Hand-over note: visit to a dealer group that repairs 600 cc street motorcycles

They need a replacement instrument cluster with two round pointer dials, one for road speed and one for engine speed. Crash-damaged and weathered originals are hard to replace. Plan for 20,000 a year.

**What the rider needs**
- Speed from 30 km/h to at least 230 km/h, and engine speed to at least 13,000 rpm.
- Total distance to at least 80,000 km and trip distance to at least 800 km, both to 100 m. Neither may be lost when the battery is disconnected.
- The trip reading goes to zero in a few seconds, with one gloved hand. The total must not be resettable.
- Four warning lamps: left turn, right turn, neutral and main beam. The dials are lit at night.
- An owner can change any bulb with a screwdriver.

**What it must fit**
- Top yoke: two M6 bolts 152 mm apart, on pads that lie 20 degrees off the plane of the dials.
- Speedometer cable: M12 x 1 nut, a core that drives a 2.7 mm square socket, 1,400 turns per kilometre. It comes up from below, ahead of the yoke, and the headlamp shell is close behind the instruments.
- Loom: 9-way plug with 2.8 mm blades, 10 to 16 V. The ignition gives two pulses per crank turn.

**Limits**
- At most 250 mm wide, 155 mm high and 110 mm deep, without wiring and cable.
- At most 1.0 kg without wiring.
- Riders lean on the instruments. A hand pressing with 200 N midway between the dials must leave no permanent bend.
- It lives outdoors in sun, rain and hose spray, on a vibrating engine and frame. The pointers must stay readable.
- The back is in plain view beside a chromed headlamp and must match it.

The maker is an ordinary instrument firm with moulding, casting, press, turning, milling, electronics and assembly shops. Outside suppliers cover springs, rubber, glass, magnets, extrusions, forgings, heat treatment, painting and plating.

**Design reasoning**

**What the cable and the hand ask for**

At 230 km/h the cable turns at 230 / 60 x 1,400 = 5,370 rpm. A scale that ends at 260 km/h leaves some reserve and means 6,070 rpm. At 13,000 rpm the ignition gives 433 pulses a second; I set full scale at 15,000 rpm, or 500.

The hand is the main load. The yoke bolts lie well below the dial centres, so 200 N between the dials acts on a lever of 80 mm and bends whatever joins the cluster to the yoke.

**Speed without electronics**

The distance must survive a disconnected battery. An electronic counter would need a memory and a display; number drums keep their figures with no power, and the cable can drive them. The same cable can then move the speed pointer.

A centrifugal governor is one way. Its force grows with the square of speed, so at 30 km/h it has only (30/230)² = 1.7% of its force at 230 km/h, and friction would spoil the reading. A magnet spinning in a metal cup gives a torque proportional to speed: 13% at the same point. I choose the magnet.

The magnet is 22 mm across and 4 mm long. An aluminium cup 0.4 mm thick surrounds it with a gap of 0.5 mm, and a steel cup outside closes the magnetic path. The hairspring is phosphor bronze, 0.1 x 1.5 mm and about 205 mm long: 110,000 x 1.5 x 0.1³ / 12 / 205 = 0.067 N mm per radian. It is preloaded by two scale steps, so the pointer rests on its post at the 20 km/h mark. The sweep is 260 degrees. Oil in a small cup round the front bearing damps the pointer.

**Bringing the cable in from below**

A spigot straight behind the dial would send the cable at the headlamp shell. I point it down and away from the rider, 40 degrees out of the dial plane, and join it to the magnet shaft by two equal bevel gears of 14 teeth. The spigot is brass for its M12 x 1 thread, and the zinc gearbox is cast round its grooved root. Two dowels set the gear mesh.

**Counting 1,400 turns as one**

The tenths drum turns once a kilometre. Spur pairs of 6:1 would need five stages, since four give only 1,296. Three worm stages of 10, 10 and 14 give exactly 1,400. Six drums read to 99,999.9 km and four trip drums to 999.9 km. Two teeth on each drum pass a carry to a pinion, which moves the next drum's 20-tooth gear by 36 degrees.

**Zeroing the trip, and only the trip**

Winding the tenths drum forward until every drum shows zero could take nearly 1,000 turns. Instead each trip drum is driven through a pawl and ratchet, so it can run ahead of its gear. A fluted shaft runs through all four drums. Each drum holds a steel finger that slips over the flute while counting; when the knob turns, the flute catches the fingers and brings all the drums home within one turn. A click spring drops into a notch at zero and blocks reverse turning. The total drums run on a separate axle.

**Engine speed from pulses**

A moving-coil meter with a 90 degree sweep would put the 500 rpm marks 2 mm apart at the rim of this dial. Two crossed coils round a magnet rotor allow 260 degrees and 5.8 mm. A driver board feeds the coils, silicone damps the rotor, and a light spring returns the pointer when power is off. A steel can surrounds the movement. The screws that reach into it are A4 stainless, which the rotor does not pull.

**A steel stay carries the hand**

Legs moulded on the housing would have to carry the bending in plastic, so the load goes into a steel stay. A flat strip still fails: each leg is at most 18.5 mm wide at its lower bend, and with 2.5 mm of thickness the stress is 100 N x 71 mm / 19.3 mm³ = 368 MPa, above the 355 MPa yield of S355. The stay therefore has turned-up flanges along its outer edges. Its tongue runs between the two instrument wells and has a pressed rib. It sits on three studs through rubber bushes.

**Three shells and a way out for water**

A white inner case holds both movements and spreads the lamp light. It is clamped between a black front cover and a chromed rear cover. The dial centres are 109 mm apart and each opening is 79 mm across. Foam rings, squeezed from 4 to 2.7 mm, seal the dial lenses against the case. O-rings seal the terminals. Two 2 mm breathers low in each well let it drain, and 3 mm holes drain the rear cover.

**Making 20,000 a year**

- Housings, dials, lenses, drums and gears are injection moulded, with draft and walls mostly 2 mm. The front cover is ASA for sunlight; the rear cover is ABS, which takes chrome plating well.
- The frame and gearbox are die-cast zinc. The frame's bearing holes are finished from outside.
- The stay, bridge and cups are pressed, with bend radii to suit the sheet.
- Worm shafts, axles and studs are cold-headed, so their steps fall toward the tips. The magnet shaft, reset shaft and small brass pieces are turned.
- Magnets, coil wire, bulbs, lamp holders, screws, clips, O-rings and the harness are bought.

**Order of assembly**

The speedometer is built into its frame, mostly from the dial side: magnet, worm shafts, drag cup, drums, reset shaft, bridge, hairspring, dial, pointer. The tachometer is built separately, with its board last. Both are screwed into the case, and the gearbox goes on from behind. Lenses and gaskets are laid in the front cover and the case closes over them. Lamps, stay and rear cover follow, then the knob.

**Check against the brief**

- Speed range: 20 to 260 km/h by scale; the magnet's pull up to the last mark is to be tested. Engine speed: missed until the driver has its circuit. The scale reaches 15,000 rpm, but the parts that turn up to 500 pulses a second into two coil currents, steady from 10 to 16 V, are still to be chosen, laid out and tested. The model's board is bare.
- Distance: met, 99,999.9 and 999.9 km against 80,000 and 800, kept without power; the total cannot be reset.
- Trip reset: one turn of the knob. I estimate 30 N mm, or about 3.5 N at its rim; to be tested with gloves.
- Lamps: met, four, plus two behind each dial; how evenly these light it round the movement is to be tested. In one colour the windows would be told apart only by position, and road rules generally ask for blue at main beam and green at neutral. Each window therefore has its own lens, all from one mould: amber for the two turn lamps, green for neutral and blue for main beam.
- Bulb change: missed. The dial bulbs and the outer warning bulbs lie under the rear cover. Its five screws need only a screwdriver, but the cable nut must come off too, and the yoke bolts as well where the headlamp shell leaves no room to draw the cover back. Before release the rear cover must get screwed hatches over these bulbs, which leave visible joints in the chrome. Still to be worked out are openings wide enough for fingers, and ledges and screws for the hatches in the curved domes and beside the stay's arches. The model still shows the rear cover without these hatches. Whether fingers reach the holders past the headlamp shell has to be tried on the motorcycle.
- Yoke, cable and plug: met, with 6.5 mm holes 152 mm apart in ears tilted 20 degrees, M12 x 1 with a 2.7 mm square, and nine ways with 2.8 mm blades. Not shown is whether the cable clears the headlamp shell; its bend below the spigot has still to be laid out.
- Size: met, 225 x 138 x 97 mm including the knob, within 250 x 155 x 110. Mass: met, 0.83 kg of the 1.0 allowed.
- Hand of 200 N: to be tested. I estimate 335 MPa at the bend of the flanges against 355, a thin margin. A push on the upper rims has a longer lever and would bend the stay. It therefore needs thicker sheet or higher flanges before release, and room for them in the rear cover's arches.
- Vibration: to be tested. At an estimated 93 N/mm, 0.83 kg rocks at √(93,000 / 0.83) / 2π = 53 Hz, which the engine passes near 3,200 rpm. Only the bushes damp it; if the pointers blur there, the bushes need a rubber with more damping.
- Rain and hose spray: to be tested. Sunlight: to be tested.
- Matching back: met, chromed. The rear cover thins to 0.8 mm at the arches that clear the stay, and the case is about 4 mm thick round its studs, where sink marks are likely. The cover's sides must move outward there to regain 2 mm, and the case's bosses must be slimmed behind the stud heads.

design.py (build123d, millimetres) builds the pieces and their assembly, and ends with product, the parts list, where each made piece names the folder of its shop programs. Its other words: bodies: what moves as one, the first standing still; joins: how the copies of a body hold; joints: a tree, each at 0 in the pose drawn; stops: copies that meet at the end of a range; couples: gears, screws, belts and cables; followers: pushed along until they touch; springs: their two ends; cables: drawn only; order: each copy with the way it comes from, and how far; show: about six seconds of the product at work; stands: false if it is held, hung or bolted down; mounted: what a wall, door or bench holds; pushed: stays until it is moved on; bends: pressed aside as the other moves; part_of: the larger machine; in_place: wound, tied or threaded where it sits; limbs: a latch, tab or flap that bends as part of its piece; yearly: how many are made in a year; spec: the ratings, loads, sizes and flows of such a product; turn: leaves its place by turning. Part 1 of 2:

FILE: design.py
"""Twin-dial motorcycle instrument cluster, lying on its bezels."""
from functools import cache
from math import acos, asin, cos, degrees, pi, radians, sin, sqrt, tan

from build123d import *


# Housing
WALL, DRAFT, BLEND = 2, 1.2, 0.8
GATE_ROOM = 0.7  # over a moulding's gate, whose vestige stands 0.5 proud at most
WELL_X, SEAM = 54.5, 29  # dial centres; height of the rear cover's rim
WELLS = [(-WELL_X, 0), (WELL_X, 0)]
SIDE_SCREWS, LEG_SCREWS = [(-98.5, -30.5), (98.5, -30.5)], [(-44, -78), (44, -78)]
TOP_SCREW = (0, 33)
COVER_SCREWS, CASE_SCREW = [*SIDE_SCREWS, TOP_SCREW, *LEG_SCREWS], (0, -51)
DOME_R, DOME_SIDE, DOME_TOP = 47.5, [(46.3, 52), (42.4, 75.5), (34, 94)], 96.5
SKIRT_Z, DECK_Z, STEP_Z, DECK_Y, LEG_SLOPE = 14, 57.5, 63, -49, 30
DECK_PLAN = [(36.5, -51.3), (36.5, -83), (59, -83), (59, -78), (69.3, -78, 9), (69.3, -58.7), (79.3, -58.7), (79.3, -10), (50, 27)]
BEAD, BEAD_PLAN = 1, [(33, -13.3, 1.6), (83.2, -13.3, 0.5), (83.2, -40), (87, -40), (87, -9.6, 4), (33, -9.6, 1.6)]
DRAINS = [(-57, -37.3), (-74, -44), (33.5, -42.5), (45, -46.5), (-54.5, -78.5), (54.5, -78.5)]
BEZEL_R, SIGHT_R, LENS_Z, LENS_R, LENS_RIM = 49.5, 39.5, 2.5, 46.8, 13.3
GASKET_ID, GASKET_OD, GASKET_T = 86.6, 95, 4  # foam, squeezed by a third
TRAY_Z, TRAY_X, TRAY_Y, TRAY_TOP, NOTCH_Y, NOTCH_R, WING_Z = 3.5, 66, -87, 9, -79, 18.5, 14.5
LAMP_X, LAMP_Y, LAMP_PITCH, LAMP_TOP = 42.75, -65, 22.5, 35
LAMPS = [(s * LAMP_X + t * LAMP_PITCH / 2, LAMP_Y) for s in (-1, 1) for t in (-1, 1)]
DIAL_LAMPS = [(x + s * 16, 31) for x, _ in WELLS for s in (-1, 1)]
FLANGE_R, FLANGE_Z, PLATE_Z, CASE_R, CASE_TOP, SHELF_Y, SHELF_Z = 47.4, 16, 7.5, 44.8, 58.5, -25.2, 37
STUDS, STUD_D, STUD_HEAD, STUD_Z, BUSH_LIP, STAY_HOLE = [(-45, -35), (45, -35), (0, 12)], 6.5, 31, 39, 3, 9.5
STUD_AF, STUD_HEX, SOCKET_HOLE = 9, 4, 9.9
BREATHERS = [(s * x, y) for s in (-1, 1) for x, y in [(60, -39.5), (23, -19.5)]]  # the low spots of each well on the machine
BLOCK, BLOCK_TOP = [(-28, -51.5, 2.5), (-10.5, -51.5, 4), (-10.5, -33, 3), (-17, -33, 3), (-28, -42, 3)], 33
CLAMP, CLAMP_REACH, CLAMP_HOLE, BRANCH_D = (17, -37.5), 9, 3.4, 6
STAY_T, STAY_Z, EAR, EAR_D, EAR_TILT = 2.5, STUD_Z + BUSH_LIP, (76, -80.5, 5.3), 6.5, 20
STAY_BACK, APRON_Y, RIB_Y, RIB_L, RIB_W, RIB_H = SHELF_Y - 2, -51, -18.5, 40, 15, 4

# Counters, about the speedometer's centre
DRUM_Y, DRUM_R, BAND, DRUM_PITCH, LAYER, GEAR_W, WINDOW_H = 14, 8.5, 3.6, 7, 1, 1.2, 5
CARRY_M, DRUM_TEETH, LEAVES, LOCK_R, CARRY_TIP, DIGIT = 0.7, 20, 8, 7.4, 7.3, 36
CARRY_CD = CARRY_M * (DRUM_TEETH + LEAVES) / 2
TOTAL_X, TOTAL_DRUMS, TRIP_X, TRIP_DRUMS = -19.3, 6, -10.3, 4
AXLES = (DRUM_Y, DRUM_Y + CARRY_CD, -DRUM_Y - CARRY_CD)
AXLE_D, RESET_D, FLUTE, FLAT, KNOB_X, SHIM_T = 2, 4, 0.6, 0.4, 55, 0.8
FLUTE_AT, FLUTE_W, PAWL_AT = -90, 3, 90  # at zero, the flute faces away from the dial
LEAD = 8  # degrees by which the reset takes a drum past zero, so that its pawl drops in
# Worm stages (module, teeth, worm's pitch diameter): 10 x 10 x 14 = 1400 cable turns a kilometre
FIRST, SECOND, THIRD = (0.7, 10, 6), (1, 10, 8), (1, 14, 8)
CD1, CD2, CD3 = ((m * z + d) / 2 for m, z, d in (FIRST, SECOND, THIRD))
WORM_X, WORM_L, WORM_GROOVE, COUNTER_Z = -24, 7, 0.8, SEAM + CD3
WORM_SEAT, WHEEL_SEAT, TRIP_SEAT, GRIP_FIT = 3.5, 3, 2.6, 0.02
TIP_D, TIP_L, END_PLAY, END_BUSH_D, END_BUSH_ENDS = 1.9, 2.3, 0.15, 4, (-2.3, 2)  # journals and bushes of the worm shafts, from a shaft's end
CROSS_Z, WHEEL_HALF = COUNTER_Z + CD2, 1.25
# Speedometer movement
FRAME_X, FRAME_Y, FRAME_Z, FRAME_TOP, POSTS = (-30.5, 22.4), 20.4, 24.5, CASE_TOP - WALL, [(-33.5, 0), (25.6, 0)]
DIAL_Z, DIAL_T, DIAL_R, DIAL_SCREW, SWEEP, POINTER_Z, POINTER_T = 18, 1.5, 41.5, 13, 260, 13.5, 1.5
SPINDLE_D, SPINDLE_L, SPINDLE_Z, SPINDLE_SEAT, PIVOT, POINTER_BORE = 1.2, 27.3, 13.7, (1.02, 4.3), (0.8, 2.3), 1
PIVOT_BUSH, PIVOT_PLAY = (2.5, 3), 0.1
CUP_Z, CUP_T, AIR_GAP, MAGNET_D, MAGNET_Z, MAGNET_H, IRON_T = 37.8, 0.4, 0.5, 22, 39.2, 4, 0.8
BRIDGE_W, BRIDGE_SHOULDER, BRIDGE_T, BRIDGE_HOLE = 9, 1, 2, 2.9
HAIR_T, HAIR_W, HAIR_Z, HAIR_EYE, HAIR_LAP, COLLET_D, PIN_D, PIN_L = 0.1, 1.5, 20, 270, 225, 3, 1, 8
LAP_D = COLLET_D + 0.1  # leaves 0.05 a side, which draws the solder in
HAIR_RADII = [1.9 * 1.11 ** k for k in range(15)]  # half turns; the outer ones close up most when wound, so they lie further apart
SPEED_STEPS, REV_STEPS = 24, 30  # 20 to 260 km/h in tens; 0 to 15,000 rpm in five hundreds
# Angle gearbox, from the point where its two shafts meet
APEX_Z, RISE, FACE, GEARBOX_W, GEARBOX_SCREW, SPIGOT_END = 57, 40, 18, 54, 18, 35
LUG, COLLAR, SPIGOT_SEAT, SPIGOT_BORE, SQUARE, SQUARE_DEPTH = FACE - 2.5, FACE + 3, 10, 6.1, 2.7, 8
SPIGOT_MOUTH, SPIGOT_FLOOR, SPIGOT_GROOVE = 8.8, SPIGOT_END - 3, (8.6, LUG + 2, LUG + 3.5)
DOWEL_Y, DOWEL_D, PAD_T, HOOD_Z = -5.5, 2.5, 2, CASE_TOP + 1.4
BEVEL_M, BEVEL_TEETH, BEVEL_BACK, BEVEL_SEAT, JOURNAL_D = 0.8, 14, 15.4, 3.5, 4
BEVEL_HEEL = BEVEL_M * BEVEL_TEETH / 2 / tan(radians(90 - RISE) / 2)
BEVEL_TOE = BEVEL_HEEL - 3
# Tachometer, about its centre
BOBBIN_H, BOBBIN_Z, BOARD_T, TERMINALS, TRIMMER = 11, FRAME_Z + IRON_T + 11, 1.6, [(-23, -12), (23, -12), (0, 20)], (-13, 15)
BOARD_Z, BOARD_SCREWS = BOBBIN_Z + BOBBIN_H, [(-DIAL_SCREW, 0), (DIAL_SCREW, 0)]
RETURN_T, RETURN_AT, POST_D, POST_AF, POST_NECK, CORD, CORD_GAP = 0.05, 45, 6.4, 8, 4.5, 1.5, 1.2
CAN_PEGS, COIL_PINS = [(0, -DIAL_SCREW), (0, DIAL_SCREW)], [[(x, y) for x in (-1.5, 1.5)] for y in (-DIAL_SCREW, DIAL_SCREW)]

SPEEDO, TACH = Pos(WELL_X, 0), Pos(-WELL_X, 0)
SHAFT_EXIT = Plane.YZ.offset(90).shift_origin((90, -DRUM_Y, SEAM))
SHAFT_GAP = RESET_D / 2 + 0.4  # the covers catch the reset shaft when its knob is knocked
GEARBOX = Pos(0, 0, APEX_Z) * Rot(90 - RISE, 0, 0)
ADD, CUT, KEEP = Mode.ADD, Mode.SUBTRACT, Mode.INTERSECT
UP = (Align.CENTER, Align.CENTER, Align.MIN)


def level(z, turn=0):
    return Plane(Pos(0, 0, z) * Rot(0, 0, turn))


def mirrored(half):
    return [*half, *[(-p[0], *p[1:]) for p in half[::-1]]]


def polar(r, angle):
    return r * cos(radians(angle)), r * sin(radians(angle))


def hexagon(flats):
    return [polar(flats / sqrt(3), 60 * k) for k in range(6)]


def shape(points, inset=0):
    """A sketch through corners (x, y) or (x, y, radius)."""
    with BuildSketch() as s:
        Polygon(*[p[:2] for p in points], align=None)
        for p in points:
            if len(p) > 2:
                fillet(s.vertices().sort_by_distance(p[:2])[0], p[2])
        if inset:
            offset(amount=-inset, kind=Kind.INTERSECTION)
    return s.sketch


def sector(r0, r1, a0, a1):
    with BuildSketch() as s:
        Circle(r1)
        Circle(r0, mode=CUT)
        Polygon((0, 0), *[polar(2 * r1, a0 + k * (a1 - a0) / 3) for k in range(4)], align=None, mode=KEEP)
    return s.sketch


def prism(sketch, plane, depth, mode=ADD, taper=0, both=False):
    """Extrudes a sketch, or a list of corners, from a plane; taper is the draft of its sides."""
    face = (shape(sketch) if isinstance(sketch, list) else sketch).face()
    body = Solid.extrude(Pos(0, 0, -depth * both) * face, (0, 0, depth * (1 + both)))
    if taper:
        body = body.draft([f for f in body.faces() if abs(f.normal_at().Z) < 0.5], Plane.XY, taper)
    add(plane * body, mode=mode)


def spin(profile, at=((0, 0),), mode=ADD):
    """Revolves corners (radius, z) about upright axes."""
    body = Solid.revolve(Plane.XZ * (shape(profile) if isinstance(profile, list) else profile).face(), 360, Axis.Z)
    with Locations(*at):
        add(body, mode=mode)


def rod(d, z0, z1, at=((0, 0),), mode=ADD, draft=0):
    """A round boss or hole, d across at z0, narrowing by its draft toward z1."""
    spin([(0, z0), (d / 2, z0), (d / 2 - abs(z1 - z0) * tan(radians(draft)), z1), (0, z1)], at, mode)


# ---------------------------------------------------------------- housing
def rear_body(inset):
    """Domes, decks and legs of the rear cover: its outside at inset 0, its inside at WALL."""
    side = [(r - inset * out, z - inset * up) for (r, z), (out, up) in zip(DOME_SIDE, [(1, 0), (1, 0.25), (0.65, 0.9)])]
    with BuildSketch() as dome:
        with BuildLine():
            Polyline((0, DOME_TOP - inset), (0, 0), (DOME_R - inset, 0), (DOME_R - inset, SEAM), side[0])
            ThreePointArc(*side)
            TangentArc((0, DOME_TOP - inset), side[2], tangent=(1, 0))
        make_face()
        fillet(dome.vertices().sort_by_distance(side[2])[0], 4 - inset)
    blend = lambda edges, r=BLEND: inset or fillet(edges, r)  # only the outside is blended
    with BuildPart() as well:  # of the cable window
        prism(shape([(51.5, DECK_Z, 1), (82.5, DECK_Z, 4), (84, 105), (28.5, 105)], -inset), Plane.XZ, 60)
        prism(shape([(-70, 50), (-14.5, 50), (-12.5, 106), (-70, 106)], -inset), Plane.YZ, 100, KEEP)
        blend(well.faces().sort_by(Axis.Y)[-1].edges().filter_by_position(Axis.Z, DECK_Z - 1, 100), 0.9)
    with BuildPart() as domes:
        spin(dome.sketch, WELLS)
        add(well.part, mode=CUT)
        blend([e for e in domes.edges(Select.NEW) if e.center().Y < 0])
    with BuildPart() as step:
        prism(shape([(60, -60), (17, -60), (-4, -36, 60), (-8.5, -18, 3), (-25, -15), (-25, 24), (60, 24)], inset), level(DECK_Z - 8), STEP_Z - DECK_Z + 8 - inset, taper=4)
        blend(step.edges().group_by(Axis.Z)[-1])
        prism(shape([(DECK_Y + 0.4, 0), (DECK_Y + 0.4, DECK_Z - 0.5), (DECK_Y + 3, STEP_Z, 2.5), (-4, STEP_Z, 10), (35, STEP_Z - 8), (35, 0)], inset), Plane.YZ, 120, KEEP, both=True)
    with BuildPart() as p:
        prism(shape(mirrored(DECK_PLAN), inset), level(SKIRT_Z), 52, taper=3)
        blend(p.edges().filter_by_position(Axis.Z, SKIRT_Z + 1, DECK_Z), 1.2)
        prism(shape([(-90, 0), (-90, DECK_Z - (DECK_Y + 90) * tan(radians(LEG_SLOPE))), (DECK_Y, DECK_Z, 3), (40, DECK_Z), (40, 0)], inset), Plane.YZ, 120, KEEP, both=True)
        blend([e for e in p.edges() if e.bounding_box().min.Z > SEAM])
        add(step.part)
        add(well.part, mode=CUT)
        add(domes.part)
        if not inset:
            with BuildPart() as bead:  # runs along the top and the outer side of the cable window; it fades as the dome steepens
                spin(Pos(0, BEAD) * dome.sketch, WELLS[1:])
                prism(BEAD_PLAN, level(DECK_Z), 42, KEEP, 1)
                fillet([e for e in bead.edges(Select.NEW) if e.center().Z > DECK_Z + 1], BLEND)
        rod(13.6 + 2 * inset, SEAM + WALL - inset, DECK_Z, SIDE_SCREWS, CUT, -1)  # flutes for the screwdriver
        for side in (1, -1):  # screw recesses in the legs
            prism(shape([(side * 30, -72), (side * 50, -72, 5.5), (side * 50, -90), (side * 30, -90)], -inset), level(SEAM + WALL - inset), 25, CUT, taper=-2)
    return p.part


@cache
def rear_room():
    """All that is open from below: the inside, the stepped rim and the openings."""
    with BuildPart() as p:
        Box(260, 220, SEAM, align=UP)
        for x in (55, -75):
            prism([(-90, SKIRT_Z), (-50, SKIRT_Z), (-50, SEAM), (-90, SEAM)], Plane.YZ.offset(x), 20, CUT)
        prism([(-55.4, 0), (55.4, 0), (55, SEAM), (-55, SEAM)], Plane.XZ, 95)
        for x in (55, -85):  # arches for the stay
            prism([(-44, 0), (-45, 39), (-59, 39), (-72.5, SKIRT_Z), (-72.5, 0)], Plane.YZ.offset(x), 30)
        for side in (1, -1):  # room for its flanges to move on the bushes
            prism([(side * 71, -56.6), (side * 77.2, -56.6, 2), (side * 77.2, -48), (side * 71, -48)], level(39), 10, taper=10)
        prism([(-40, 0), (-40, 47), (-51.5, 47), (-52, 52.5), (-69, 42.7), (-69.8, 0)], Plane.YZ, 41, both=True)
        prism([(16, 0), (16.8, 55), (40, 55), (40.8, 0)], Plane.XZ.offset(40), 12.5)  # harness notch
        prism([(-26.5, 40), (-26, DECK_Z), (-14, 84), (0, 84), (0, 40)], Plane.YZ.offset(34), 52)  # cable window
        rod(14.2, 50, 72, [(WELL_X, -25.7)], draft=1)  # lets the cover pass the spigot
        prism(mirrored([(SHAFT_GAP, -SEAM), (SHAFT_GAP, SHAFT_GAP, 2.3)]), SHAFT_EXIT, 30)
        add(rear_body(WALL))
    return p.part


def make_rear_cover():
    with BuildPart() as p:
        add(rear_body(0))
        for side in (1, -1):  # flanges that fill the front cover's wings
            prism([(side * x, *rest) for x, *rest in [(75, -22), (100.4, -22), (102.9, -24.9, 3), (102.9, -33.8, 3), (87.3, -44.4), (75, -44.4)]], level(SEAM), WALL)
        with BuildSketch(level(SEAM)):  # tab for the top screw
            SlotCenterPoint((0, TOP_SCREW[1] - 4), TOP_SCREW, 9)
        extrude(amount=WALL)
        with BuildSketch(SHAFT_EXIT):  # hood over the reset shaft
            Circle(5)
        extrude(amount=WELL_X + KNOB_X - 0.5 - SHAFT_EXIT.origin.X)
        add(rear_room(), mode=CUT)
        rod(4.5, SEAM, SEAM + WALL, COVER_SCREWS, CUT)
        rod(3, SEAM, DOME_TOP, DRAINS, CUT)
    return p.part


def front_body(inset):
    """Bezels, lamp tray and wings of the front cover: its outside at inset 0, its inside at WALL."""
    lean = 40 * tan(radians(DRAFT))
    with BuildPart() as p:
        tray = [(NOTCH_R, NOTCH_Y + NOTCH_R, NOTCH_R - 0.5), (NOTCH_R + 0.5, TRAY_Y, 3), (TRAY_X, TRAY_Y, 4), (TRAY_X, 0), (30, 41)]
        prism(shape(mirrored(tray), inset), level(TRAY_Z + inset), 36 - inset, taper=-DRAFT)
        for side in (1, -1):
            prism(shape([(side * x, *rest) for x, *rest in [(60, -18), (100, -18), (105.2, -24, 4), (105.2, -35, 4), (76, -55), (60, -55)]], inset), level(WING_Z + inset), 25 - inset, taper=-DRAFT)
        z = LENS_Z if inset else 0
        spin([(0, z), (BEZEL_R - inset, z, 4.5 - inset * 1.5), (BEZEL_R - inset + lean, 40), (0, 40)], WELLS)
    return p.part


@cache
def front_room():
    """All that is open from above: the inside and the stepped rim."""
    with BuildPart() as p:
        prism([(-100, TRAY_TOP), (-56.5, TRAY_TOP), (-55.5, 17), (-46, 34), (-21, 34), (-20, SEAM + 1), (70, SEAM + 1), (70, 50), (-100, 50)], Plane.YZ, 130, both=True)
        for side in (1, -1):  # upright tabs in front of the leg posts
            prism([(side * 33, 0), (side * 34.5, 19.5, 1), (side * 53, 19.5, 1), (side * 54.5, 0)], Plane.XZ.offset(80), 20, CUT)
        prism(mirrored([(SHAFT_GAP - 0.1, -SHAFT_GAP, 2), (SHAFT_GAP, -0.2), (5.3, -0.2), (5.3, 8)]), SHAFT_EXIT, 30)  # notch for the reset shaft
        add(front_body(WALL))
    return p.part


FRONT_POSTS = [  # places, foot, top, pilot hole
    (SIDE_SCREWS, WING_Z + WALL, SEAM, 3.1), ([TOP_SCREW], TRAY_Z + WALL, SEAM, 3.1), (LEG_SCREWS, TRAY_Z + WALL, SEAM - WALL, 3.1), ([CASE_SCREW], TRAY_Z + WALL, SEAM - 3, 2.8)]


def make_front_cover():
    with BuildPart() as p:
        add(front_body(0))
        add(front_room(), mode=CUT)
        for (x, _), (sx, sy), start in zip(WELLS, SIDE_SCREWS, (202, 306)):  # the bezels run on inside the wings
            floor, rise = WING_Z + WALL, SEAM - WING_Z - WALL
            prism(sector(BEZEL_R - 1.5, BEZEL_R + 0.8, start, start + 32), Plane(Pos(x, 0, floor)), rise, taper=0.6)
            prism([(0, -2), (6, -2), (6, 2), (0, 2)], Plane(Pos(sx, sy, floor) * Rot(0, 0, 180 * (sx < 0))), rise, taper=0.6)
        for at, foot, top, pilot in FRONT_POSTS:
            rod(7.8, foot, top, at, draft=0.6)
            rod(pilot, top, foot, at, CUT, 0.5)
        rod(2 * SIGHT_R, LENS_Z, 0, WELLS, CUT, -20)
        rod(11.3, TRAY_Z, TRAY_Z + WALL, LAMPS, CUT)
    return p.part


def case_wells(inset):
    with BuildPart() as p:
        spin([(0, FLANGE_Z), (CASE_R - inset, FLANGE_Z), (CASE_R - inset - 1.6, CASE_TOP - inset, 3 - inset), (0, CASE_TOP - inset)], WELLS)
        prism(shape([(-60, SHELF_Z), (SHELF_Y, SHELF_Z, 1), (SHELF_Y + 0.7, 70), (-60, 70)], -inset), Plane.YZ, 120, CUT, both=True)
    return p.part


SEAL_SLOT = [(-DRUM_Y - 4, FLANGE_Z), (-DRUM_Y + 4, FLANGE_Z), (-DRUM_Y + 3.7, SEAM + 3.7, 3.5), (-DRUM_Y - 3.7, SEAM + 3.7, 3.5)]


@cache
def case_room():
    """All that is open toward the front cover."""
    with BuildPart() as p:
        prism([(-100, 0), (70, 0), (70, FLANGE_Z), (-54.8, FLANGE_Z), (-55, PLATE_Z), (-100, PLATE_Z)], Plane.YZ, 130, both=True)
        add(case_wells(WALL))
        rod(14.4, PLATE_Z, SEAM - WALL, LAMPS, draft=DRAFT)
        rod(10.6, SEAM - WALL, LAMP_TOP - 2.5, LAMPS, draft=DRAFT)
        prism(shape(BLOCK, WALL), level(FLANGE_Z), BLOCK_TOP - WALL - FLANGE_Z, taper=DRAFT)
        rod(8.2, FLANGE_Z, SEAM - 3, [CASE_SCREW], draft=0.6)
        rod(11.6, FLANGE_Z, STUD_HEAD - STUD_HEX, STUDS[2:], draft=DRAFT)
        prism(hexagon(STUD_AF + 0.2), Plane(Pos(*STUDS[2], STUD_HEAD - STUD_HEX)), STUD_HEX, taper=0.6)
        for x, y in LEG_SCREWS:
            prism([(x - 4.5, y - 10), (x + 4.5, y - 10), (x + 4.5, y + 4.5, 4.4), (x - 4.5, y + 4.5, 4.4)], level(PLATE_Z), SEAM - WALL - PLATE_Z, taper=0.6)
        prism(SEAL_SLOT, Plane.YZ.offset(90), 15)
    return p.part

def make_case():
    with BuildPart() as p:
        with BuildSketch(level(FLANGE_Z)):
            add(shape(mirrored([(62, -56), (62, 0), (30, 27)])))
            with Locations(*WELLS):
                Circle(FLANGE_R)
        extrude(amount=WALL)
        prism([(-57.2, PLATE_Z), (-54, PLATE_Z), (-54, FLANGE_Z + WALL), (-57, FLANGE_Z + WALL)], Plane.YZ, 62, both=True)
        prism(mirrored([(63.7, NOTCH_Y, 3), (63.7, -55)]), level(PLATE_Z), WALL)  # lamp plate
        rod(2 * (NOTCH_R + WALL + 0.7), PLATE_Z, FLANGE_Z, [(0, NOTCH_Y)], CUT)
        add(case_wells(0))
        for x, _ in WELLS:  # ribs on which the rear cover's rim presses
            for angle in (10, 55, 125, 170, 205, 335):
                if (x, angle) != (WELL_X, 335):
                    prism([(43, -0.8), (47.2, -0.8), (47.2, 0.8), (43, 0.8)], Plane(Pos(x, 0, FLANGE_Z + WALL) * Rot(0, 0, angle)), SEAM - FLANGE_Z - WALL, taper=0.6)
        rod(18.2, PLATE_Z + WALL, SEAM, LAMPS, draft=DRAFT)
        rod(13.2, SEAM, LAMP_TOP, LAMPS, draft=DRAFT)
        rod(11.2, FLANGE_Z + WALL, SEAM - 1, [CASE_SCREW], draft=DRAFT)
        prism(BLOCK, level(FLANGE_Z + WALL), BLOCK_TOP - FLANGE_Z - WALL, taper=DRAFT)  # beside the harness
        for x, y in LEG_SCREWS:  # saddles over the leg posts
            prism([(x - 6.2, NOTCH_Y), (x + 6.2, NOTCH_Y), (x + 6.2, y + 6.2, 6), (x - 6.2, y + 6.2, 6)], level(PLATE_Z + WALL), SEAM - PLATE_Z - WALL, taper=0.6)
        rod(8.4, SEAM - WALL, SEAM, LEG_SCREWS)
        rod(15.6, FLANGE_Z + WALL, STUD_Z, STUDS[2:], draft=DRAFT)
        rod(13.2, CASE_TOP, CASE_TOP + 2.5, DIAL_LAMPS)
        add(case_room(), mode=CUT)
        for end in (STUD_HEAD - STUD_HEX, STUD_Z):  # bosses on the shelf
            rod(14.4, SHELF_Z, end, STUDS[:2], draft=DRAFT)
        for at in STUDS[:2]:  # pockets that keep the studs from turning
            prism(hexagon(STUD_AF + 0.2), Plane(Pos(*at, STUD_HEAD - STUD_HEX)), STUD_HEX, CUT, 0.6)
        rod(6.4, FRAME_TOP, BOARD_Z + BOARD_T, [(x - WELL_X, y) for x, y in BOARD_SCREWS], draft=DRAFT)  # carry the tachometer
        rod(2.5, CASE_TOP, BOARD_Z, [(x - WELL_X, y) for x, y in BOARD_SCREWS], CUT, -0.5)
        for x, y in TERMINALS:  # pockets that take the terminal screws' torque
            rod(12.6, FRAME_TOP, FRAME_TOP - 4, [(x - WELL_X, y)], draft=DRAFT)
            prism(hexagon(POST_AF + 0.25), Plane(Pos(x - WELL_X, y, FRAME_TOP - 4)), 4, CUT, 0.6)
        rod(2, SHELF_Z - WALL, CASE_TOP, BREATHERS, CUT)
        rod(SOCKET_HOLE, SEAM - WALL, CASE_TOP + 2.5, LAMPS + DIAL_LAMPS, CUT)
        rod(4.5, SEAM - 3, SEAM, [*LEG_SCREWS, CASE_SCREW], CUT)
        rod(STUD_D - 0.05, STUD_HEAD, STUD_Z, STUDS, CUT)
        rod(3.4, FRAME_TOP, CASE_TOP, [(x + WELL_X, y) for x, y in POSTS], CUT)
        rod(POST_NECK + 0.3, FRAME_TOP, CASE_TOP, [(x - WELL_X, y) for x, y in TERMINALS + [TRIMMER]], CUT)
        rod(14, FRAME_TOP, CASE_TOP, WELLS[1:], CUT)
        with BuildSketch(level(FRAME_TOP)), Locations((WELL_X, -11.5)), GridLocations(2 * GEARBOX_SCREW, 0, 2, 1):
            RectangleRounded(7, 20, 1)
        extrude(amount=WALL, mode=CUT)
    return p.part


def stay_form(inset):
    """The hollow that the stay is pressed into: its underside at inset 0, its upper face at STAY_T."""
    under = lambda y: EAR[2] - STAY_T / cos(radians(EAR_TILT)) + (y - EAR[1]) * tan(radians(EAR_TILT))
    with BuildPart() as p:
        prism(shape([(-100, under(-100)), (-69.5, under(-69.5), 9), (-44, STAY_Z, 3), (30, STAY_Z), (30, 70), (-100, 70)], inset), Plane.YZ, 100, both=True)
        prism(shape(mirrored([(87, -105), (86.5, -71, 12), (73.5, -51.5, 8), (73.5, 35)]), inset), level(-10), 90, KEEP)
        sides = p.edges().filter_by(Axis.Z, reverse=True).filter_by_position(Axis.Y, -99, 29).filter_by_position(Axis.Z, -10, 50)
        fillet([e for e in sides if abs(e.center().X) > 70], 2 * STAY_T - inset)
        with BuildSketch() as rib, Locations((0, RIB_Y)):  # stiffens the tongue
            SlotOverall(RIB_L - inset * 0.83, RIB_W - inset * 0.83, 90)
        prism(rib.sketch, Plane(Pos(0, 0, STAY_Z + inset) * Rot(0, 180, 0)), RIB_H, taper=45)
        for z, r in ((STAY_Z - RIB_H, 2 * STAY_T - inset), (STAY_Z, STAY_T + inset)):
            fillet([e for e in p.edges().filter_by_position(Axis.Z, z + inset - 0.01, z + inset + 0.01) if e.length < RIB_L and abs(e.center().X) < RIB_W], r)
    return p.part


def make_stay():
    with BuildPart() as p:
        add(stay_form(0))
        add(stay_form(STAY_T), mode=CUT)
        prism([(-87, -5), (-87, 6.5, 2), (-71.5, 16.5, 35), (-53.6, 39), (-46.5, STAY_Z + 7), (30, STAY_Z + 7), (30, -5)], Plane.YZ, 100, KEEP, both=True)  # height of the flanges
        arm = [(61, APRON_Y, 9), (68, -63, 5), (68, -87, 8), (81, -87, 7), (83.3, -82.5), (84, -85.5), (90, -85.5), (90, STAY_BACK), (15.4, STAY_BACK, 7), (8.6, -9.5, 40), (8.6, 21.3, 8.5)]
        apron = [(-34, APRON_Y, 10), (-18, -41.5, 10), (11, -41.5, 8), (24, APRON_Y, 10)]  # leaves the middle free for the harness
        prism(mirrored(arm) + apron, level(-5), 60, KEEP)
        rod(STAY_HOLE, STAY_Z, STAY_Z + STAY_T, STUDS, CUT)
        rod(CLAMP_HOLE, STAY_Z, STAY_Z + STAY_T, [CLAMP], CUT)
        for side in (1, -1):  # clear the M6 bolts of the top yoke
            with Locations(Pos(side * EAR[0], *EAR[1:]) * Rot(EAR_TILT, 0, 0)):
                Cylinder(EAR_D / 2, 4 * STAY_T, mode=CUT)
    return p.part


def make_lens():
    with BuildPart() as p:
        spin([(0, LENS_Z), (LENS_R, LENS_Z, 2.5), (LENS_R + 0.2, LENS_RIM), (LENS_R - WALL + 0.2, LENS_RIM), (LENS_R - WALL, LENS_Z + WALL, 0.8), (0, LENS_Z + WALL)])
    return p.part


def make_lamp_lens():
    """One for each window, in its lamp's colour; the case holds its rim down."""
    with BuildPart() as p:
        rod(17, 0, WALL)
        rod(11, 0, -WALL)
        rod(8, WALL, -0.4, mode=CUT)
    return p.part


def make_gasket():
    with BuildPart() as p:
        with BuildSketch():
            Circle(GASKET_OD / 2)
            Circle(GASKET_ID / 2, mode=CUT)
        extrude(amount=GASKET_T)
    return p.part


def make_bush():
    top = STAY_T + BUSH_LIP
    with BuildPart() as p:
        spin([(STUD_D / 2, -BUSH_LIP), (7, -BUSH_LIP, 0.5), (7, 0), (STAY_HOLE / 2, 0), (STAY_HOLE / 2, STAY_T), (7, STAY_T), (7, top, 0.5), (STUD_D / 2, top)])
    return p.part


STUD_SHOULDER = STAY_Z + STAY_T + BUSH_LIP - 0.8  # the washer squeezes the bush's two lips by 0.8
STUD_TIP = STUD_SHOULDER + 8.6


def make_stud():
    head, tip = STUD_HEAD, STUD_TIP
    with BuildPart() as p:
        prism(hexagon(STUD_AF), level(head), -STUD_HEX)
        spin([(0, head), (STUD_D / 2, head), (STUD_D / 2, STUD_SHOULDER), (2.5, STUD_SHOULDER), (2.5, tip), (0, tip)])
    return p.part


SEAL_R, SEAL_BORE, SEAL_LIP = (CASE_R - 3.3, CASE_R + 0.5), RESET_D + 0.6, (40.7, 0.6)


def make_seal():
    """Drawn free. Its foot fills the gap in the case's flange behind the gasket; only its greased lip touches the reset shaft."""
    (r0, r1), (x, lip), foot = SEAL_R, SEAL_LIP, FLANGE_Z + 2 * WALL
    with BuildPart() as p:
        prism(shape(SEAL_SLOT, -0.15), Plane.YZ.offset(30), 20)
        spin([(r0, 0), (FLANGE_R, 0), (FLANGE_R, foot), (r1, foot), (r1, 40), (r0, 40)], mode=KEEP)
        with Locations(along_x(x, -DRUM_Y, SEAM)):
            Cylinder(SEAL_BORE / 2, 20, mode=CUT)
            add(make_ring(RESET_D - 0.3, SEAL_BORE, lip))
    return p.part


PAD, PAD_WINDOW = mirrored([(12.5, -22.5, 2), (12.5, 25, 6)]), mirrored([(7, -17, 1), (7, 17, 6.5)])


def make_hood_gasket():
    with BuildPart() as p:
        prism(PAD, Plane.XY, PAD_T)
        prism(PAD_WINDOW, Plane.XY, PAD_T, CUT)
    return p.part


def make_knob():
    with BuildPart() as p:
        with BuildSketch() as rim:
            Circle(8.3)
            with PolarLocations(9.3, 12):
                Circle(1.9, mode=CUT)
        prism(rim.sketch, Plane.XY, 10, taper=1)
        spin([(0, 0), (8.5, 0), (8.5, 10, 2), (0, 10)], mode=KEEP)
        spin([(3.7, 0), (5.8, 0), (5.6, 8), (3.9, 8)], mode=CUT)
        with BuildSketch() as bore:  # fits the shaft's flat
            Circle(RESET_D / 2 + 0.05)
            with Locations((RESET_D - FLAT + 0.05, 0)):
                Rectangle(RESET_D, 5, mode=CUT)
        prism(bore.sketch, Plane.XY, 6, CUT, 0.5)
        rod(2.3, 6, 7.5, mode=CUT)
        rod(5.2, 7.5, 10, mode=CUT)
    return p.part


# ---------------------------------------------------------------- gears
def teeth(m, z, first=0, every=1, addendum=0.9, backlash=0.12):
    """Involute teeth of 20 degrees on their root circle; the first stands at the angle given."""
    pitch, root = m * z / 2, m * (z / 2 - 1.2)
    base = pitch * cos(radians(20))
    inv = lambda r: tan(a := acos(min(base / r, 1))) - a
    half = lambda r: degrees((pi * m / 2 - backlash) / (2 * pitch) + inv(pitch) - inv(r))
    radii = [base, (base + pitch + addendum * m) / 2, pitch + addendum * m]
    with BuildSketch() as tooth:
        with BuildLine():
            for side in (1, -1):
                Line(polar(root - 0.3, side * half(base)), polar(base, side * half(base)))
                ThreePointArc(*[polar(r, side * half(r)) for r in radii])
            for r in (root - 0.3, radii[2]):
                Line(polar(r, half(r)), polar(r, -half(r)))
        make_face()
    with BuildSketch() as s:
        Circle(root)
        with PolarLocations(0, z // every, first):
            add(tooth.sketch)
    return s.sketch


def cut_worm(m, d, z0, z1, middle):
    """Cuts a right-hand single thread, with a groove facing +x at the height middle."""
    lead, root, w = pi * m, d / 2 - 1.25 * m, WORM_GROOVE * m / 2
    flank = w + 2.3 * m * tan(radians(20))
    groove = Plane.XZ * shape([(root, -w), (root + 2.3 * m, -flank), (root + 2.3 * m, flank), (root, w)]).face()
    turn = Solid.sweep(groove, Edge.make_helix(lead, lead, root), is_frenet=True)
    for k in range(int((z0 - middle) // lead) - 1, int((z1 - middle) // lead) + 2):
        add(Pos(0, 0, middle + k * lead) * turn, mode=CUT)


def worm_wheel(stage, middle=0, first=0, way=1, longer=0):
    """Its driven flanks are helical, at the worm's lead angle; at the height middle, the first tooth stands at the angle given."""
    m, z, d = stage
    lean = WHEEL_HALF * m / d  # along the pitch circle, over half the face
    thick, thin = (teeth(m, z, first, addendum=0.8, backlash=0.06 + k * lean) for k in (0, 2))
    foot = level(middle - way * WHEEL_HALF, -way * degrees(2 * lean / (m * z)))
    loft([foot * thick, level(middle + way * WHEEL_HALF) * thin], ruled=True)  # the idle flanks are straight, to leave the mould
    if longer:
        prism(thick, foot, longer)


def make_worm(seat=WORM_SEAT):
    m, _, d = SECOND
    with BuildPart() as p:
        rod(d + 2 * m, -WORM_L / 2, WORM_L / 2)
        cut_worm(m, d, -WORM_L / 2, WORM_L / 2, 0)
        rod(seat, -WORM_L, WORM_L, mode=CUT)  # grips the shaft's knurl
    return p.part


def make_wheel(stage=FIRST):
    with BuildPart() as p:
        worm_wheel(stage)
        rod(WHEEL_SEAT - 0.05, -2, 2, mode=CUT)  # grips the shaft's knurl
    return p.part


def make_bevel():
    """Its cone's apex is the origin."""
    outline = teeth(BEVEL_M, BEVEL_TEETH, addendum=0.95, backlash=0.2)
    with BuildPart() as p:
        loft([Pos(0, 0, z) * scale(outline, z / BEVEL_HEEL, about=(0, 0, 0), mode=Mode.PRIVATE) for z in (BEVEL_TOE, BEVEL_HEEL)], ruled=True)
        rod(7.5, BEVEL_HEEL, BEVEL_BACK, draft=1)
        rod(BEVEL_SEAT - 0.07, 0, BEVEL_BACK, mode=CUT)
    return p.part


# ---------------------------------------------------------------- speedometer
def frame_box(inset):
    """The frame's outside at inset 0, its inside at WALL."""
    (x0, x1), y = FRAME_X, FRAME_Y + WALL
    with BuildPart() as p:
        prism(shape([(x0 - WALL - 0.1, -y - 0.3), (x1 + WALL + 0.1, -y - 0.3), (x1 + WALL + 0.1, y + 0.3), (x0 - WALL - 0.1, y + 0.3)], inset), level(FRAME_Z), FRAME_TOP - FRAME_Z - inset, taper=DRAFT)
    return p.part


@cache
def frame_room():
    """All that is open toward the dial."""
    with BuildPart() as p:
        add(frame_box(WALL))
        x0, x1 = FRAME_X
        prism([(x0 - 0.1, FRAME_Z), (x0 + 0.15, 36.5), (-19.5, 36.5), (-18.5, FRAME_TOP - 3, 2), (x1 - 0.5, FRAME_TOP - 3), (x1 + 0.1, FRAME_Z)], Plane.XZ, 30, both=True)
        prism(mirrored([(BRIDGE_W / 2 + 0.06, FRAME_Z), (BRIDGE_W / 2 + 0.06, FRAME_Z + BRIDGE_T)]), Plane.YZ, 45, both=True)  # seats of the bridge
    return p.part


FRAME_BOSS, FRAME_EAR = APEX_Z + BEVEL_TOE - 0.2, DRUM_Y + CARRY_CD + 3.6


def make_frame(bored=True):
    with BuildPart() as p:
        add(frame_box(0))
        for x, side in zip(FRAME_X, (-1, 1)):  # ears for the pinion axles
            prism([(x + side * dx, way * FRAME_EAR) for dx, way in [(-0.1, -1), (WALL, -1), (WALL, 1), (-0.1, 1)]], level(FRAME_Z), 8.5, taper=DRAFT)
        rod(6.8, FRAME_Z, FRAME_TOP, POSTS, draft=0.6)
        rod(7.6, FRAME_TOP, FRAME_BOSS, draft=DRAFT)
        with BuildPart():  # lugs for the gearbox screws
            for side in (1, -1):
                prism([(side * GEARBOX_SCREW + x, y) for x, y in [(-2.9, -21), (2.9, -21), (2.9, -2.5), (-2.9, -2.5)]], level(FRAME_TOP), 16, taper=DRAFT)
            with Locations(GEARBOX * Pos(0, 3.5, LUG)):
                Box(60, 40, 40, align=(Align.CENTER, Align.MAX, Align.MAX), mode=KEEP)
        add(frame_room(), mode=CUT)
        prism([(x, y - FRAME_EAR) for x, y in [(CLICK_X, 0), (FRAME_X[1] + 1, 0), (FRAME_X[1] + 1, WALL + 0.1), (CLICK_X, WALL + 0.1)]], level(FRAME_Z), 8.5, taper=DRAFT)  # backs the click spring
        rod(3.6, FRAME_TOP - 3, FRAME_BOSS, mode=CUT, draft=1.8)
        for place, d, depth, _ in FRAME_HOLES if bored else []:
            with Locations(place):
                Cylinder(d / 2, depth, align=UP, mode=CUT)
    return p.part


def along_x(x, y, z, turn=0):
    """A place whose z runs along +x, and whose x points to +y, or so many degrees on."""
    return Location(Plane.YZ.offset(x)) * Pos(y, z) * Rot(0, 0, turn)


def along_y(x, y, z, turn=0):
    """A place whose z runs along -y, and whose x points to +x, or so many degrees on."""
    return Location(Plane.XZ.offset(-y)) * Pos(x, z) * Rot(0, 0, turn)


FLIP = Rot(180, 0, 0)
CROSS_X, COUNTER_Y = FRAME_X[0] + 0.7, FRAME_Y - 0.3  # the worm shafts end inside the frame's walls
CROSS_L, COUNTER_L, FIRST_STEP = FRAME_X[1] - 0.7 - CROSS_X, 2 * COUNTER_Y, (TIP_D, TIP_L + 1.7)
PINS = {  # steps (diameter, where it ends); each worm and wheel passes freely over every step before its own knurl
    "axle": [(2.4, 2.1), (AXLE_D, 57)],
    "cross": [FIRST_STEP, (WORM_SEAT + GRIP_FIT, WORM_X + WORM_L / 2 - CROSS_X), (3.3, -WHEEL_HALF - CROSS_X), (WHEEL_SEAT, 2 - CROSS_X), (2.6, CROSS_L - TIP_L), (TIP_D, CROSS_L)],
    "counter": [FIRST_STEP, (WORM_SEAT + GRIP_FIT, COUNTER_Y - CD1 - WHEEL_HALF), (WHEEL_SEAT, COUNTER_Y - CD1 + 2), (TRIP_SEAT + GRIP_FIT, COUNTER_L - TIP_L), (TIP_D, COUNTER_L)]}
FRAME_HOLES = [  # mouth, diameter, depth, how it is finished
    (Pos(0, 0, FRAME_BOSS) * FLIP, JOURNAL_D + 0.1, 12, "ream"),
    *[(mouth, d, 4, how) for y, z, left, right, how in [
        (CD1, CROSS_Z, END_BUSH_D, END_BUSH_D, "ream"), (-DRUM_Y, SEAM, RESET_D + 0.1, RESET_D + 0.1, "ream"),
        *[(y, SEAM, AXLE_D + 0.05, PINS["axle"][0][0] - 0.05, "drill") for y in AXLES]]
      for mouth, d in [(along_x(FRAME_X[0] - 2.5, y, z), left), (along_x(FRAME_X[1] + 2.5, y, z) * FLIP, right)]],
    (along_y(WORM_X, FRAME_Y + 3, COUNTER_Z), END_BUSH_D, 4, "ream"), (along_y(WORM_X, -FRAME_Y - 3, COUNTER_Z) * FLIP, END_BUSH_D, 4, "ream"),
    *[(GEARBOX * Pos(s * GEARBOX_SCREW, DOWEL_Y, LUG) * FLIP, DOWEL_D + 0.05, 3.5, "ream") for s in (-1, 1)],
    *[(Pos(x, y, FRAME_Z + BRIDGE_T), 2.5, 8, "tap") for x, y in POSTS],
    *[(Pos(x, y, FRAME_TOP) * FLIP, 3, 8, "tap") for x, y in POSTS],
    *[(GEARBOX * Pos(s * GEARBOX_SCREW, 0, LUG) * FLIP, 3, 7, "tap") for s in (-1, 1)]]


FIRST_WORM, SHAFT_END = (MAGNET_Z + MAGNET_H + IRON_T, FRAME_TOP - WALL - 0.9), APEX_Z + BEVEL_BACK
WAIST, PIVOT_DEPTH = (JOURNAL_D - 0.6, 58, 62), SPINDLE_Z + SPINDLE_L + 0.05 - MAGNET_Z


def make_magnet_shaft():
    """The waist in its journal is packed with grease."""
    (m, _, d), (z0, z1), (waist, w0, w1) = FIRST, FIRST_WORM, WAIST
    with BuildPart() as p:
        rod(d + 2 * m, z0, z1)
        cut_worm(m, d, z0, z1, CROSS_Z)
        rod(JOURNAL_D, MAGNET_Z, w0)
        rod(waist, w0, w1)
        rod(JOURNAL_D, w1, APEX_Z + BEVEL_TOE)
        rod(BEVEL_SEAT, w1, SHAFT_END)
        rod(PIVOT_BUSH[0], MAGNET_Z, MAGNET_Z + PIVOT_BUSH[1], mode=CUT)
    return p.part


def make_pivot_bush():
    """A spindle's rear bearing and thrust pad."""
    with BuildPart() as p:
        rod(PIVOT_BUSH[0] + GRIP_FIT, 0, PIVOT_BUSH[1])
        rod(PIVOT[0] + PIVOT_PLAY, 0, PIVOT_DEPTH, mode=CUT)
    return p.part


def cup(bore, depth, t, corner, holes):
    """A drawn cup: its floor's inner face on z = 0, its mouth upward."""
    r = bore / 2
    with BuildPart() as p:
        spin([(0, -t), (r + t, -t, corner + t), (r + t, depth), (r, depth), (r, 0, corner), (0, 0)])
        for d, at in holes:
            rod(d, -t, 0, at, CUT)
    return p.part


ANCHOR_R = 2 * sum((-1) ** k * r for k, r in enumerate(HAIR_RADII)) + (PIN_D - LAP_D) / 2
ANCHOR, RETURN_ANCHOR, PIN_HOLE, GLUE_BORE = (ANCHOR_R, 0), polar(ANCHOR_R, RETURN_AT), PIN_D + 0.1, SPINDLE_D + 0.05

CUPS = {  # bore, depth, thickness, corner radius, holes
    "drag": (MAGNET_D + 2 * AIR_GAP, 4, CUP_T, 1, [(3.6, [(0, 0)])]),
    "field": (MAGNET_D + 4 * AIR_GAP + 2 * CUP_T + 0.4, 4.7, IRON_T, 1.6, [(JOURNAL_D + 0.1, [(0, 0)])]),
    "shield": (36.5, 18, IRON_T, 2, [(4, [(0, 0)]), (2.5, BOARD_SCREWS + CAN_PEGS), (PIN_HOLE, [RETURN_ANCHOR])])}
HUB_Z, HUB_D, HUB_NECK, HUB_TAIL, OIL_CUP = 27.9, 6, 3.5, 0.9, (4, 1.2)


def make_hub(riveted=True):
    """Carries the drag cup; its other end is the cup for the damping oil."""
    with BuildPart() as p:
        rod(HUB_D, HUB_Z, CUP_Z)
        rod(HUB_NECK, CUP_Z, CUP_Z + CUP_T + (0 if riveted else HUB_TAIL))
        if riveted:
            rod(4.55, CUP_Z + CUP_T, CUP_Z + CUP_T + 0.5)
        rod(OIL_CUP[0], HUB_Z, HUB_Z + OIL_CUP[1], mode=CUT)
        rod(GLUE_BORE, HUB_Z, MAGNET_Z, mode=CUT)
    return p.part


SPINDLE = [(0, 0), (0.4, 0), (SPINDLE_SEAT[0] / 2, 0.3), (SPINDLE_SEAT[0] / 2, SPINDLE_SEAT[1]), (SPINDLE_D / 2, SPINDLE_SEAT[1] + 0.3), (SPINDLE_D / 2, SPINDLE_L - PIVOT[1] - 0.3),
           (PIVOT[0] / 2, SPINDLE_L - PIVOT[1]), (PIVOT[0] / 2, SPINDLE_L - 0.3), (0.3, SPINDLE_L), (0, SPINDLE_L)]


def make_spindle():
    """The pointer's seat, the journal and the pivot."""
    with BuildPart() as p:
        spin(SPINDLE)
    return p.part


# Its tenons lie in the frame's seats and its shoulders between the walls, which puts the sleeve in line with the magnet shaft
BRIDGE = [(x, side * y, r) for side in (-1, 1) for x, y, r in [
    corner for (post, _), wall, end in zip(POSTS, FRAME_X, (-1, 1))
    for corner in [(wall - end * 0.02, BRIDGE_W / 2 + BRIDGE_SHOULDER, 0.5), (wall - end * 0.02, BRIDGE_W / 2, 0.2), (post + end * BRIDGE_W / 2, BRIDGE_W / 2, 2)][::end]][::-side]]


def make_bridge():
    with BuildPart() as p:
        prism(BRIDGE, Plane.XY, BRIDGE_T)
        for d, at in [(BRIDGE_HOLE, POSTS), (4, [(0, 0)]), (2, BOARD_SCREWS), (PIN_HOLE, [ANCHOR])]:
            rod(d, 0, BRIDGE_T, at, CUT)
    return p.part


SLEEVE_Z, SLEEVE_THREAD, SLEEVE_END, SLEEVE_SLOT = 21.9, 27, HUB_Z + OIL_CUP[1] - 0.1, (1, 0.5)
SLEEVE_LAND, SLEEVE_BORE, COLLET_Z, COLLET_H = SLEEVE_Z + 1.6, 1.7, HAIR_Z - 0.2, 1.8


def make_sleeve():
    """The spindle's front bearing, a short land; its M4 thread sets the end float."""
    with BuildPart() as p:
        spin([(0, SLEEVE_Z), (2, SLEEVE_Z), (2, SLEEVE_THREAD), (1.5, SLEEVE_THREAD + 0.5), (1.5, SLEEVE_END), (0, SLEEVE_END)])
        rod(SPINDLE_D + PIVOT_PLAY, SLEEVE_Z, SLEEVE_END, mode=CUT)
        rod(SLEEVE_BORE, SLEEVE_LAND, SLEEVE_END, mode=CUT)
        with Locations((0, 0, SLEEVE_Z)):  # for the driver
            Box(5, *SLEEVE_SLOT, align=UP, mode=CUT)
    return p.part


def make_collet():
    with BuildPart() as p:
        rod(COLLET_D, COLLET_Z, COLLET_Z + COLLET_H)
        rod(GLUE_BORE, 0, SEAM, mode=CUT)
    return p.part


def make_hairspring(t=HAIR_T):
    x = -(LAP_D + t) / 2
    with BuildPart() as p:
        with BuildSketch():
            add(sector(LAP_D / 2, LAP_D / 2 + t, 180, 180 + HAIR_LAP))  # the lap that is soldered round the collet
            for k, r in enumerate(HAIR_RADII):
                with Locations((x + (-1) ** k * r, 0)):
                    add(sector(r - t / 2, r + t / 2, 180 * k, 180 * k + 180))
                x += (-1) ** k * 2 * r
            with Locations(ANCHOR):  # the eye that is soldered to the anchor pin
                add(sector(PIN_D / 2, PIN_D / 2 + t, 180, 180 + HAIR_EYE))
        extrude(amount=HAIR_W)
    return p.part


ZERO, POINTER_W, STOP_R, TAIL = 90 - SWEEP / 2, 2, 29, (16, 4.1)


def make_dial(speed=True):
    """A post ends the pointer's travel each way."""
    steps = SPEED_STEPS if speed else REV_STEPS
    aside = degrees(asin((POINTER_W / 2 + 1.02) / STOP_R))
    with BuildPart() as p:
        rod(2 * DIAL_R, DIAL_Z, DIAL_Z + DIAL_T)
        rod(5, DIAL_Z + DIAL_T, FRAME_Z, BOARD_SCREWS, draft=1)
        rod(2, DIAL_Z, POINTER_Z, [polar(STOP_R, ZERO - aside), polar(STOP_R, ZERO + SWEEP + aside)], draft=0.6)
        rod(2.4, DIAL_Z, FRAME_Z, BOARD_SCREWS, CUT)
        rod(5, DIAL_Z, DIAL_Z + DIAL_T, mode=CUT)
        with BuildSketch(level(DIAL_Z)):
            for k in range(steps + 1):
                with PolarLocations(SIGHT_R - 1, 1, ZERO + k * SWEEP / steps):
                    Rectangle(3 if k % 2 else 6, 1, align=(Align.MAX, Align.CENTER))
        extrude(amount=0.3, mode=CUT)
        if speed:  # a window for each figure; the bars between them hide the carry gears
            with BuildSketch(level(DIAL_Z)):
                with Locations(*[(x + k * DRUM_PITCH + BAND / 2, y) for x, count, y in ((TOTAL_X, TOTAL_DRUMS, DRUM_Y), (TRIP_X, TRIP_DRUMS, -DRUM_Y)) for k in range(count)]):
                    RectangleRounded(BAND + 0.2, WINDOW_H, 0.5)
            extrude(amount=DIAL_T, mode=CUT)
    return p.part


def make_pointer(reamed=True):
    w = POINTER_W / 2
    with BuildPart() as p:
        prism([(0, -2), (STOP_R - 4, -w), (STOP_R + 3, -w), (37, -0.5), (37, 0.5), (STOP_R + 3, w), (STOP_R - 4, w), (0, 2)], level(POINTER_Z), POINTER_T)
        prism([(-TAIL[0], -TAIL[1], 1), (0, -2.5), (0, 2.5), (-TAIL[0], TAIL[1], 1)], level(POINTER_Z - 1), POINTER_T + 1)  # balances the needle
        rod(10, POINTER_Z - 1, POINTER_Z + POINTER_T)
        rod(4.2, POINTER_Z + POINTER_T, DIAL_Z - 0.3)
        if reamed:
            rod(POINTER_BORE, POINTER_Z - 1, DIAL_Z, mode=CUT)
    return p.part


SPIGOT_ROOT = [(d / 2, z) for d, *ends in [(SPIGOT_SEAT, LUG, SPIGOT_GROOVE[1]), SPIGOT_GROOVE, (SPIGOT_SEAT, SPIGOT_GROOVE[2], COLLAR)] for z in ends]


def make_gearbox():
    """Cast round the spigot."""
    with BuildPart() as p:
        hood, down = mirrored([(10.5, -20), (10.5, 17.5, 8)]), Plane((0, 0, LUG), (-1, 0, 0), (0, 0, -1))
        prism(hood, down, 40, taper=0.6)
        prism(mirrored([(GEARBOX_W / 2, -16), (GEARBOX_W / 2, 17.5, 8)]), level(LUG), 2.5, taper=DRAFT)
        rod(17.5, FACE, COLLAR, draft=3)
        prism(shape(hood, 2.5), down, 40, CUT, -0.6)
        split(bisect_by=Plane(GEARBOX.inverse() * Pos(0, 0, HOOD_Z)))
        spin([(0, LUG), *SPIGOT_ROOT, (0, COLLAR)], mode=CUT)
        rod(DOWEL_D, LUG, LUG - 2, [(s * GEARBOX_SCREW, DOWEL_Y) for s in (-1, 1)], draft=0.5)  # set the mesh of the bevel gears
        rod(3.4, LUG, FACE, [(s * GEARBOX_SCREW, 0) for s in (-1, 1)], CUT)
    return p.part


def make_spigot():
    """M12 x 1 for the speedometer cable's nut. The gearbox's zinc fills the groove and the knurls of its root."""
    z, r = COLLAR, SPIGOT_BORE / 2
    with BuildPart() as p:
        spin([(r, LUG), *SPIGOT_ROOT, (6.5, z), (6.5, z + 2), (5.2, z + 2), (5.2, z + 4), (6, z + 4), (6, SPIGOT_END - 0.6), (5.4, SPIGOT_END), (r, SPIGOT_END)])
        rod(SPIGOT_MOUTH, SPIGOT_FLOOR, SPIGOT_END, mode=CUT)
    return p.part


INPUT_D, INPUT_HEAD, INPUT_TOP, INPUT_WAIST, FUNNEL = SPIGOT_BORE - 0.1, (8.2, SPIGOT_FLOOR + 0.1), SPIGOT_FLOOR + 2.2, (5.4, 19, 22), 5.5
INPUT_STEP = BEVEL_BACK + GATE_ROOM  # clears the gate of the bevel gear, which is pressed on flush with the tip


def make_input_shaft():
    """A funnel leads the cable's core into its 2.7 mm square socket. The waist in its journal is packed with grease."""
    (waist, w0, w1), (head, under) = INPUT_WAIST, INPUT_HEAD
    with BuildPart() as p:
        rod(BEVEL_SEAT, BEVEL_TOE, INPUT_STEP)
        rod(INPUT_D, INPUT_STEP, w0)
        rod(waist, w0, w1)
        rod(INPUT_D, w1, under)
        rod(head, under, INPUT_TOP)
        spin([(0, INPUT_TOP), (FUNNEL / 2, INPUT_TOP), (0, INPUT_TOP - FUNNEL / 2)], mode=CUT)
        with BuildSketch(level(INPUT_TOP)):
            RectangleRounded(SQUARE, SQUARE, 0.2)
        extrude(amount=-SQUARE_DEPTH, mode=CUT)
    return p.part


# ---------------------------------------------------------------- counters
DRUM_END = DRUM_PITCH - GEAR_W - 0.04


def carry_rim(turn=0):
    """A drum's number band, its notched locking rim and its two carry teeth, which pass under the pinion's locked leaves."""
    rod(2 * DRUM_R, 0, BAND, draft=0.6)
    with BuildSketch() as notch:
        add(teeth(CARRY_M, DRUM_TEETH, DIGIT / 4, addendum=0.8, backlash=0.22))
        Polygon((0, 0), polar(9, -DIGIT / 2), polar(9, DIGIT / 2), align=None, mode=KEEP)
        Circle(6.15)
    with BuildSketch() as rim:
        Circle(LOCK_R)
        Polygon((0, 0), polar(9, -DIGIT / 4), polar(9, DIGIT / 4), align=None, mode=CUT)
        add(notch.sketch)
        Circle(LOCK_R, mode=KEEP)
    prism(rim.sketch, level(BAND, turn), LAYER)
    with BuildSketch() as carry:
        add(notch.sketch)
        Circle(CARRY_TIP, mode=KEEP)
    prism(carry.sketch, level(BAND + LAYER, turn), DRUM_END - BAND - LAYER)


TENTHS_BACK, TRIP_BACK = WORM_X - WHEEL_HALF - TOTAL_X, FRAME_X[0] + 0.8 - TRIP_X
DRIVE_FIRST = 90 + DIGIT / 2  # a tooth of the drive wheel meets its worm at zero


def make_drum(tenths=False):
    back = TENTHS_BACK if tenths else -GEAR_W
    with BuildPart() as p:
        carry_rim()
        if tenths:
            worm_wheel(THIRD, back + WHEEL_HALF, DRIVE_FIRST, -1, -back - 2 * WHEEL_HALF)
            rod(4.8, back, FRAME_X[0] + 0.1 - TOTAL_X, draft=1)
        else:
            prism(teeth(CARRY_M, DRUM_TEETH, DIGIT / 4), Plane.XY, back)
        spin([(2.3, DRUM_END), (4.8, DRUM_END), (4.65, back + 1.3), (2.45, back + 1.3)], mode=CUT)
        rod(AXLE_D + 0.2, -20, DRUM_END, mode=CUT)
    return p.part


RATCHET_R, RATCHET_TIP, RATCHET_W, FLUTE_R = 2.9, 3.65, 1.7, RESET_D / 2 - FLUTE
ARM_R, ARM_WINDOW, ARM_ARC, ARM_Z, ARM_GAP, NOSE_W = (4, 4.8), (3.4, 5.3), 120, 1.6, 0.2, 0.9
OVER_RATCHET = RATCHET_W + ARM_GAP
FINGER_T, FINGER_W, FINGER_R, FINGER_L, FINGER_TAIL = 0.1, BAND - OVER_RATCHET - 0.1, 0.5, 5.6, 2
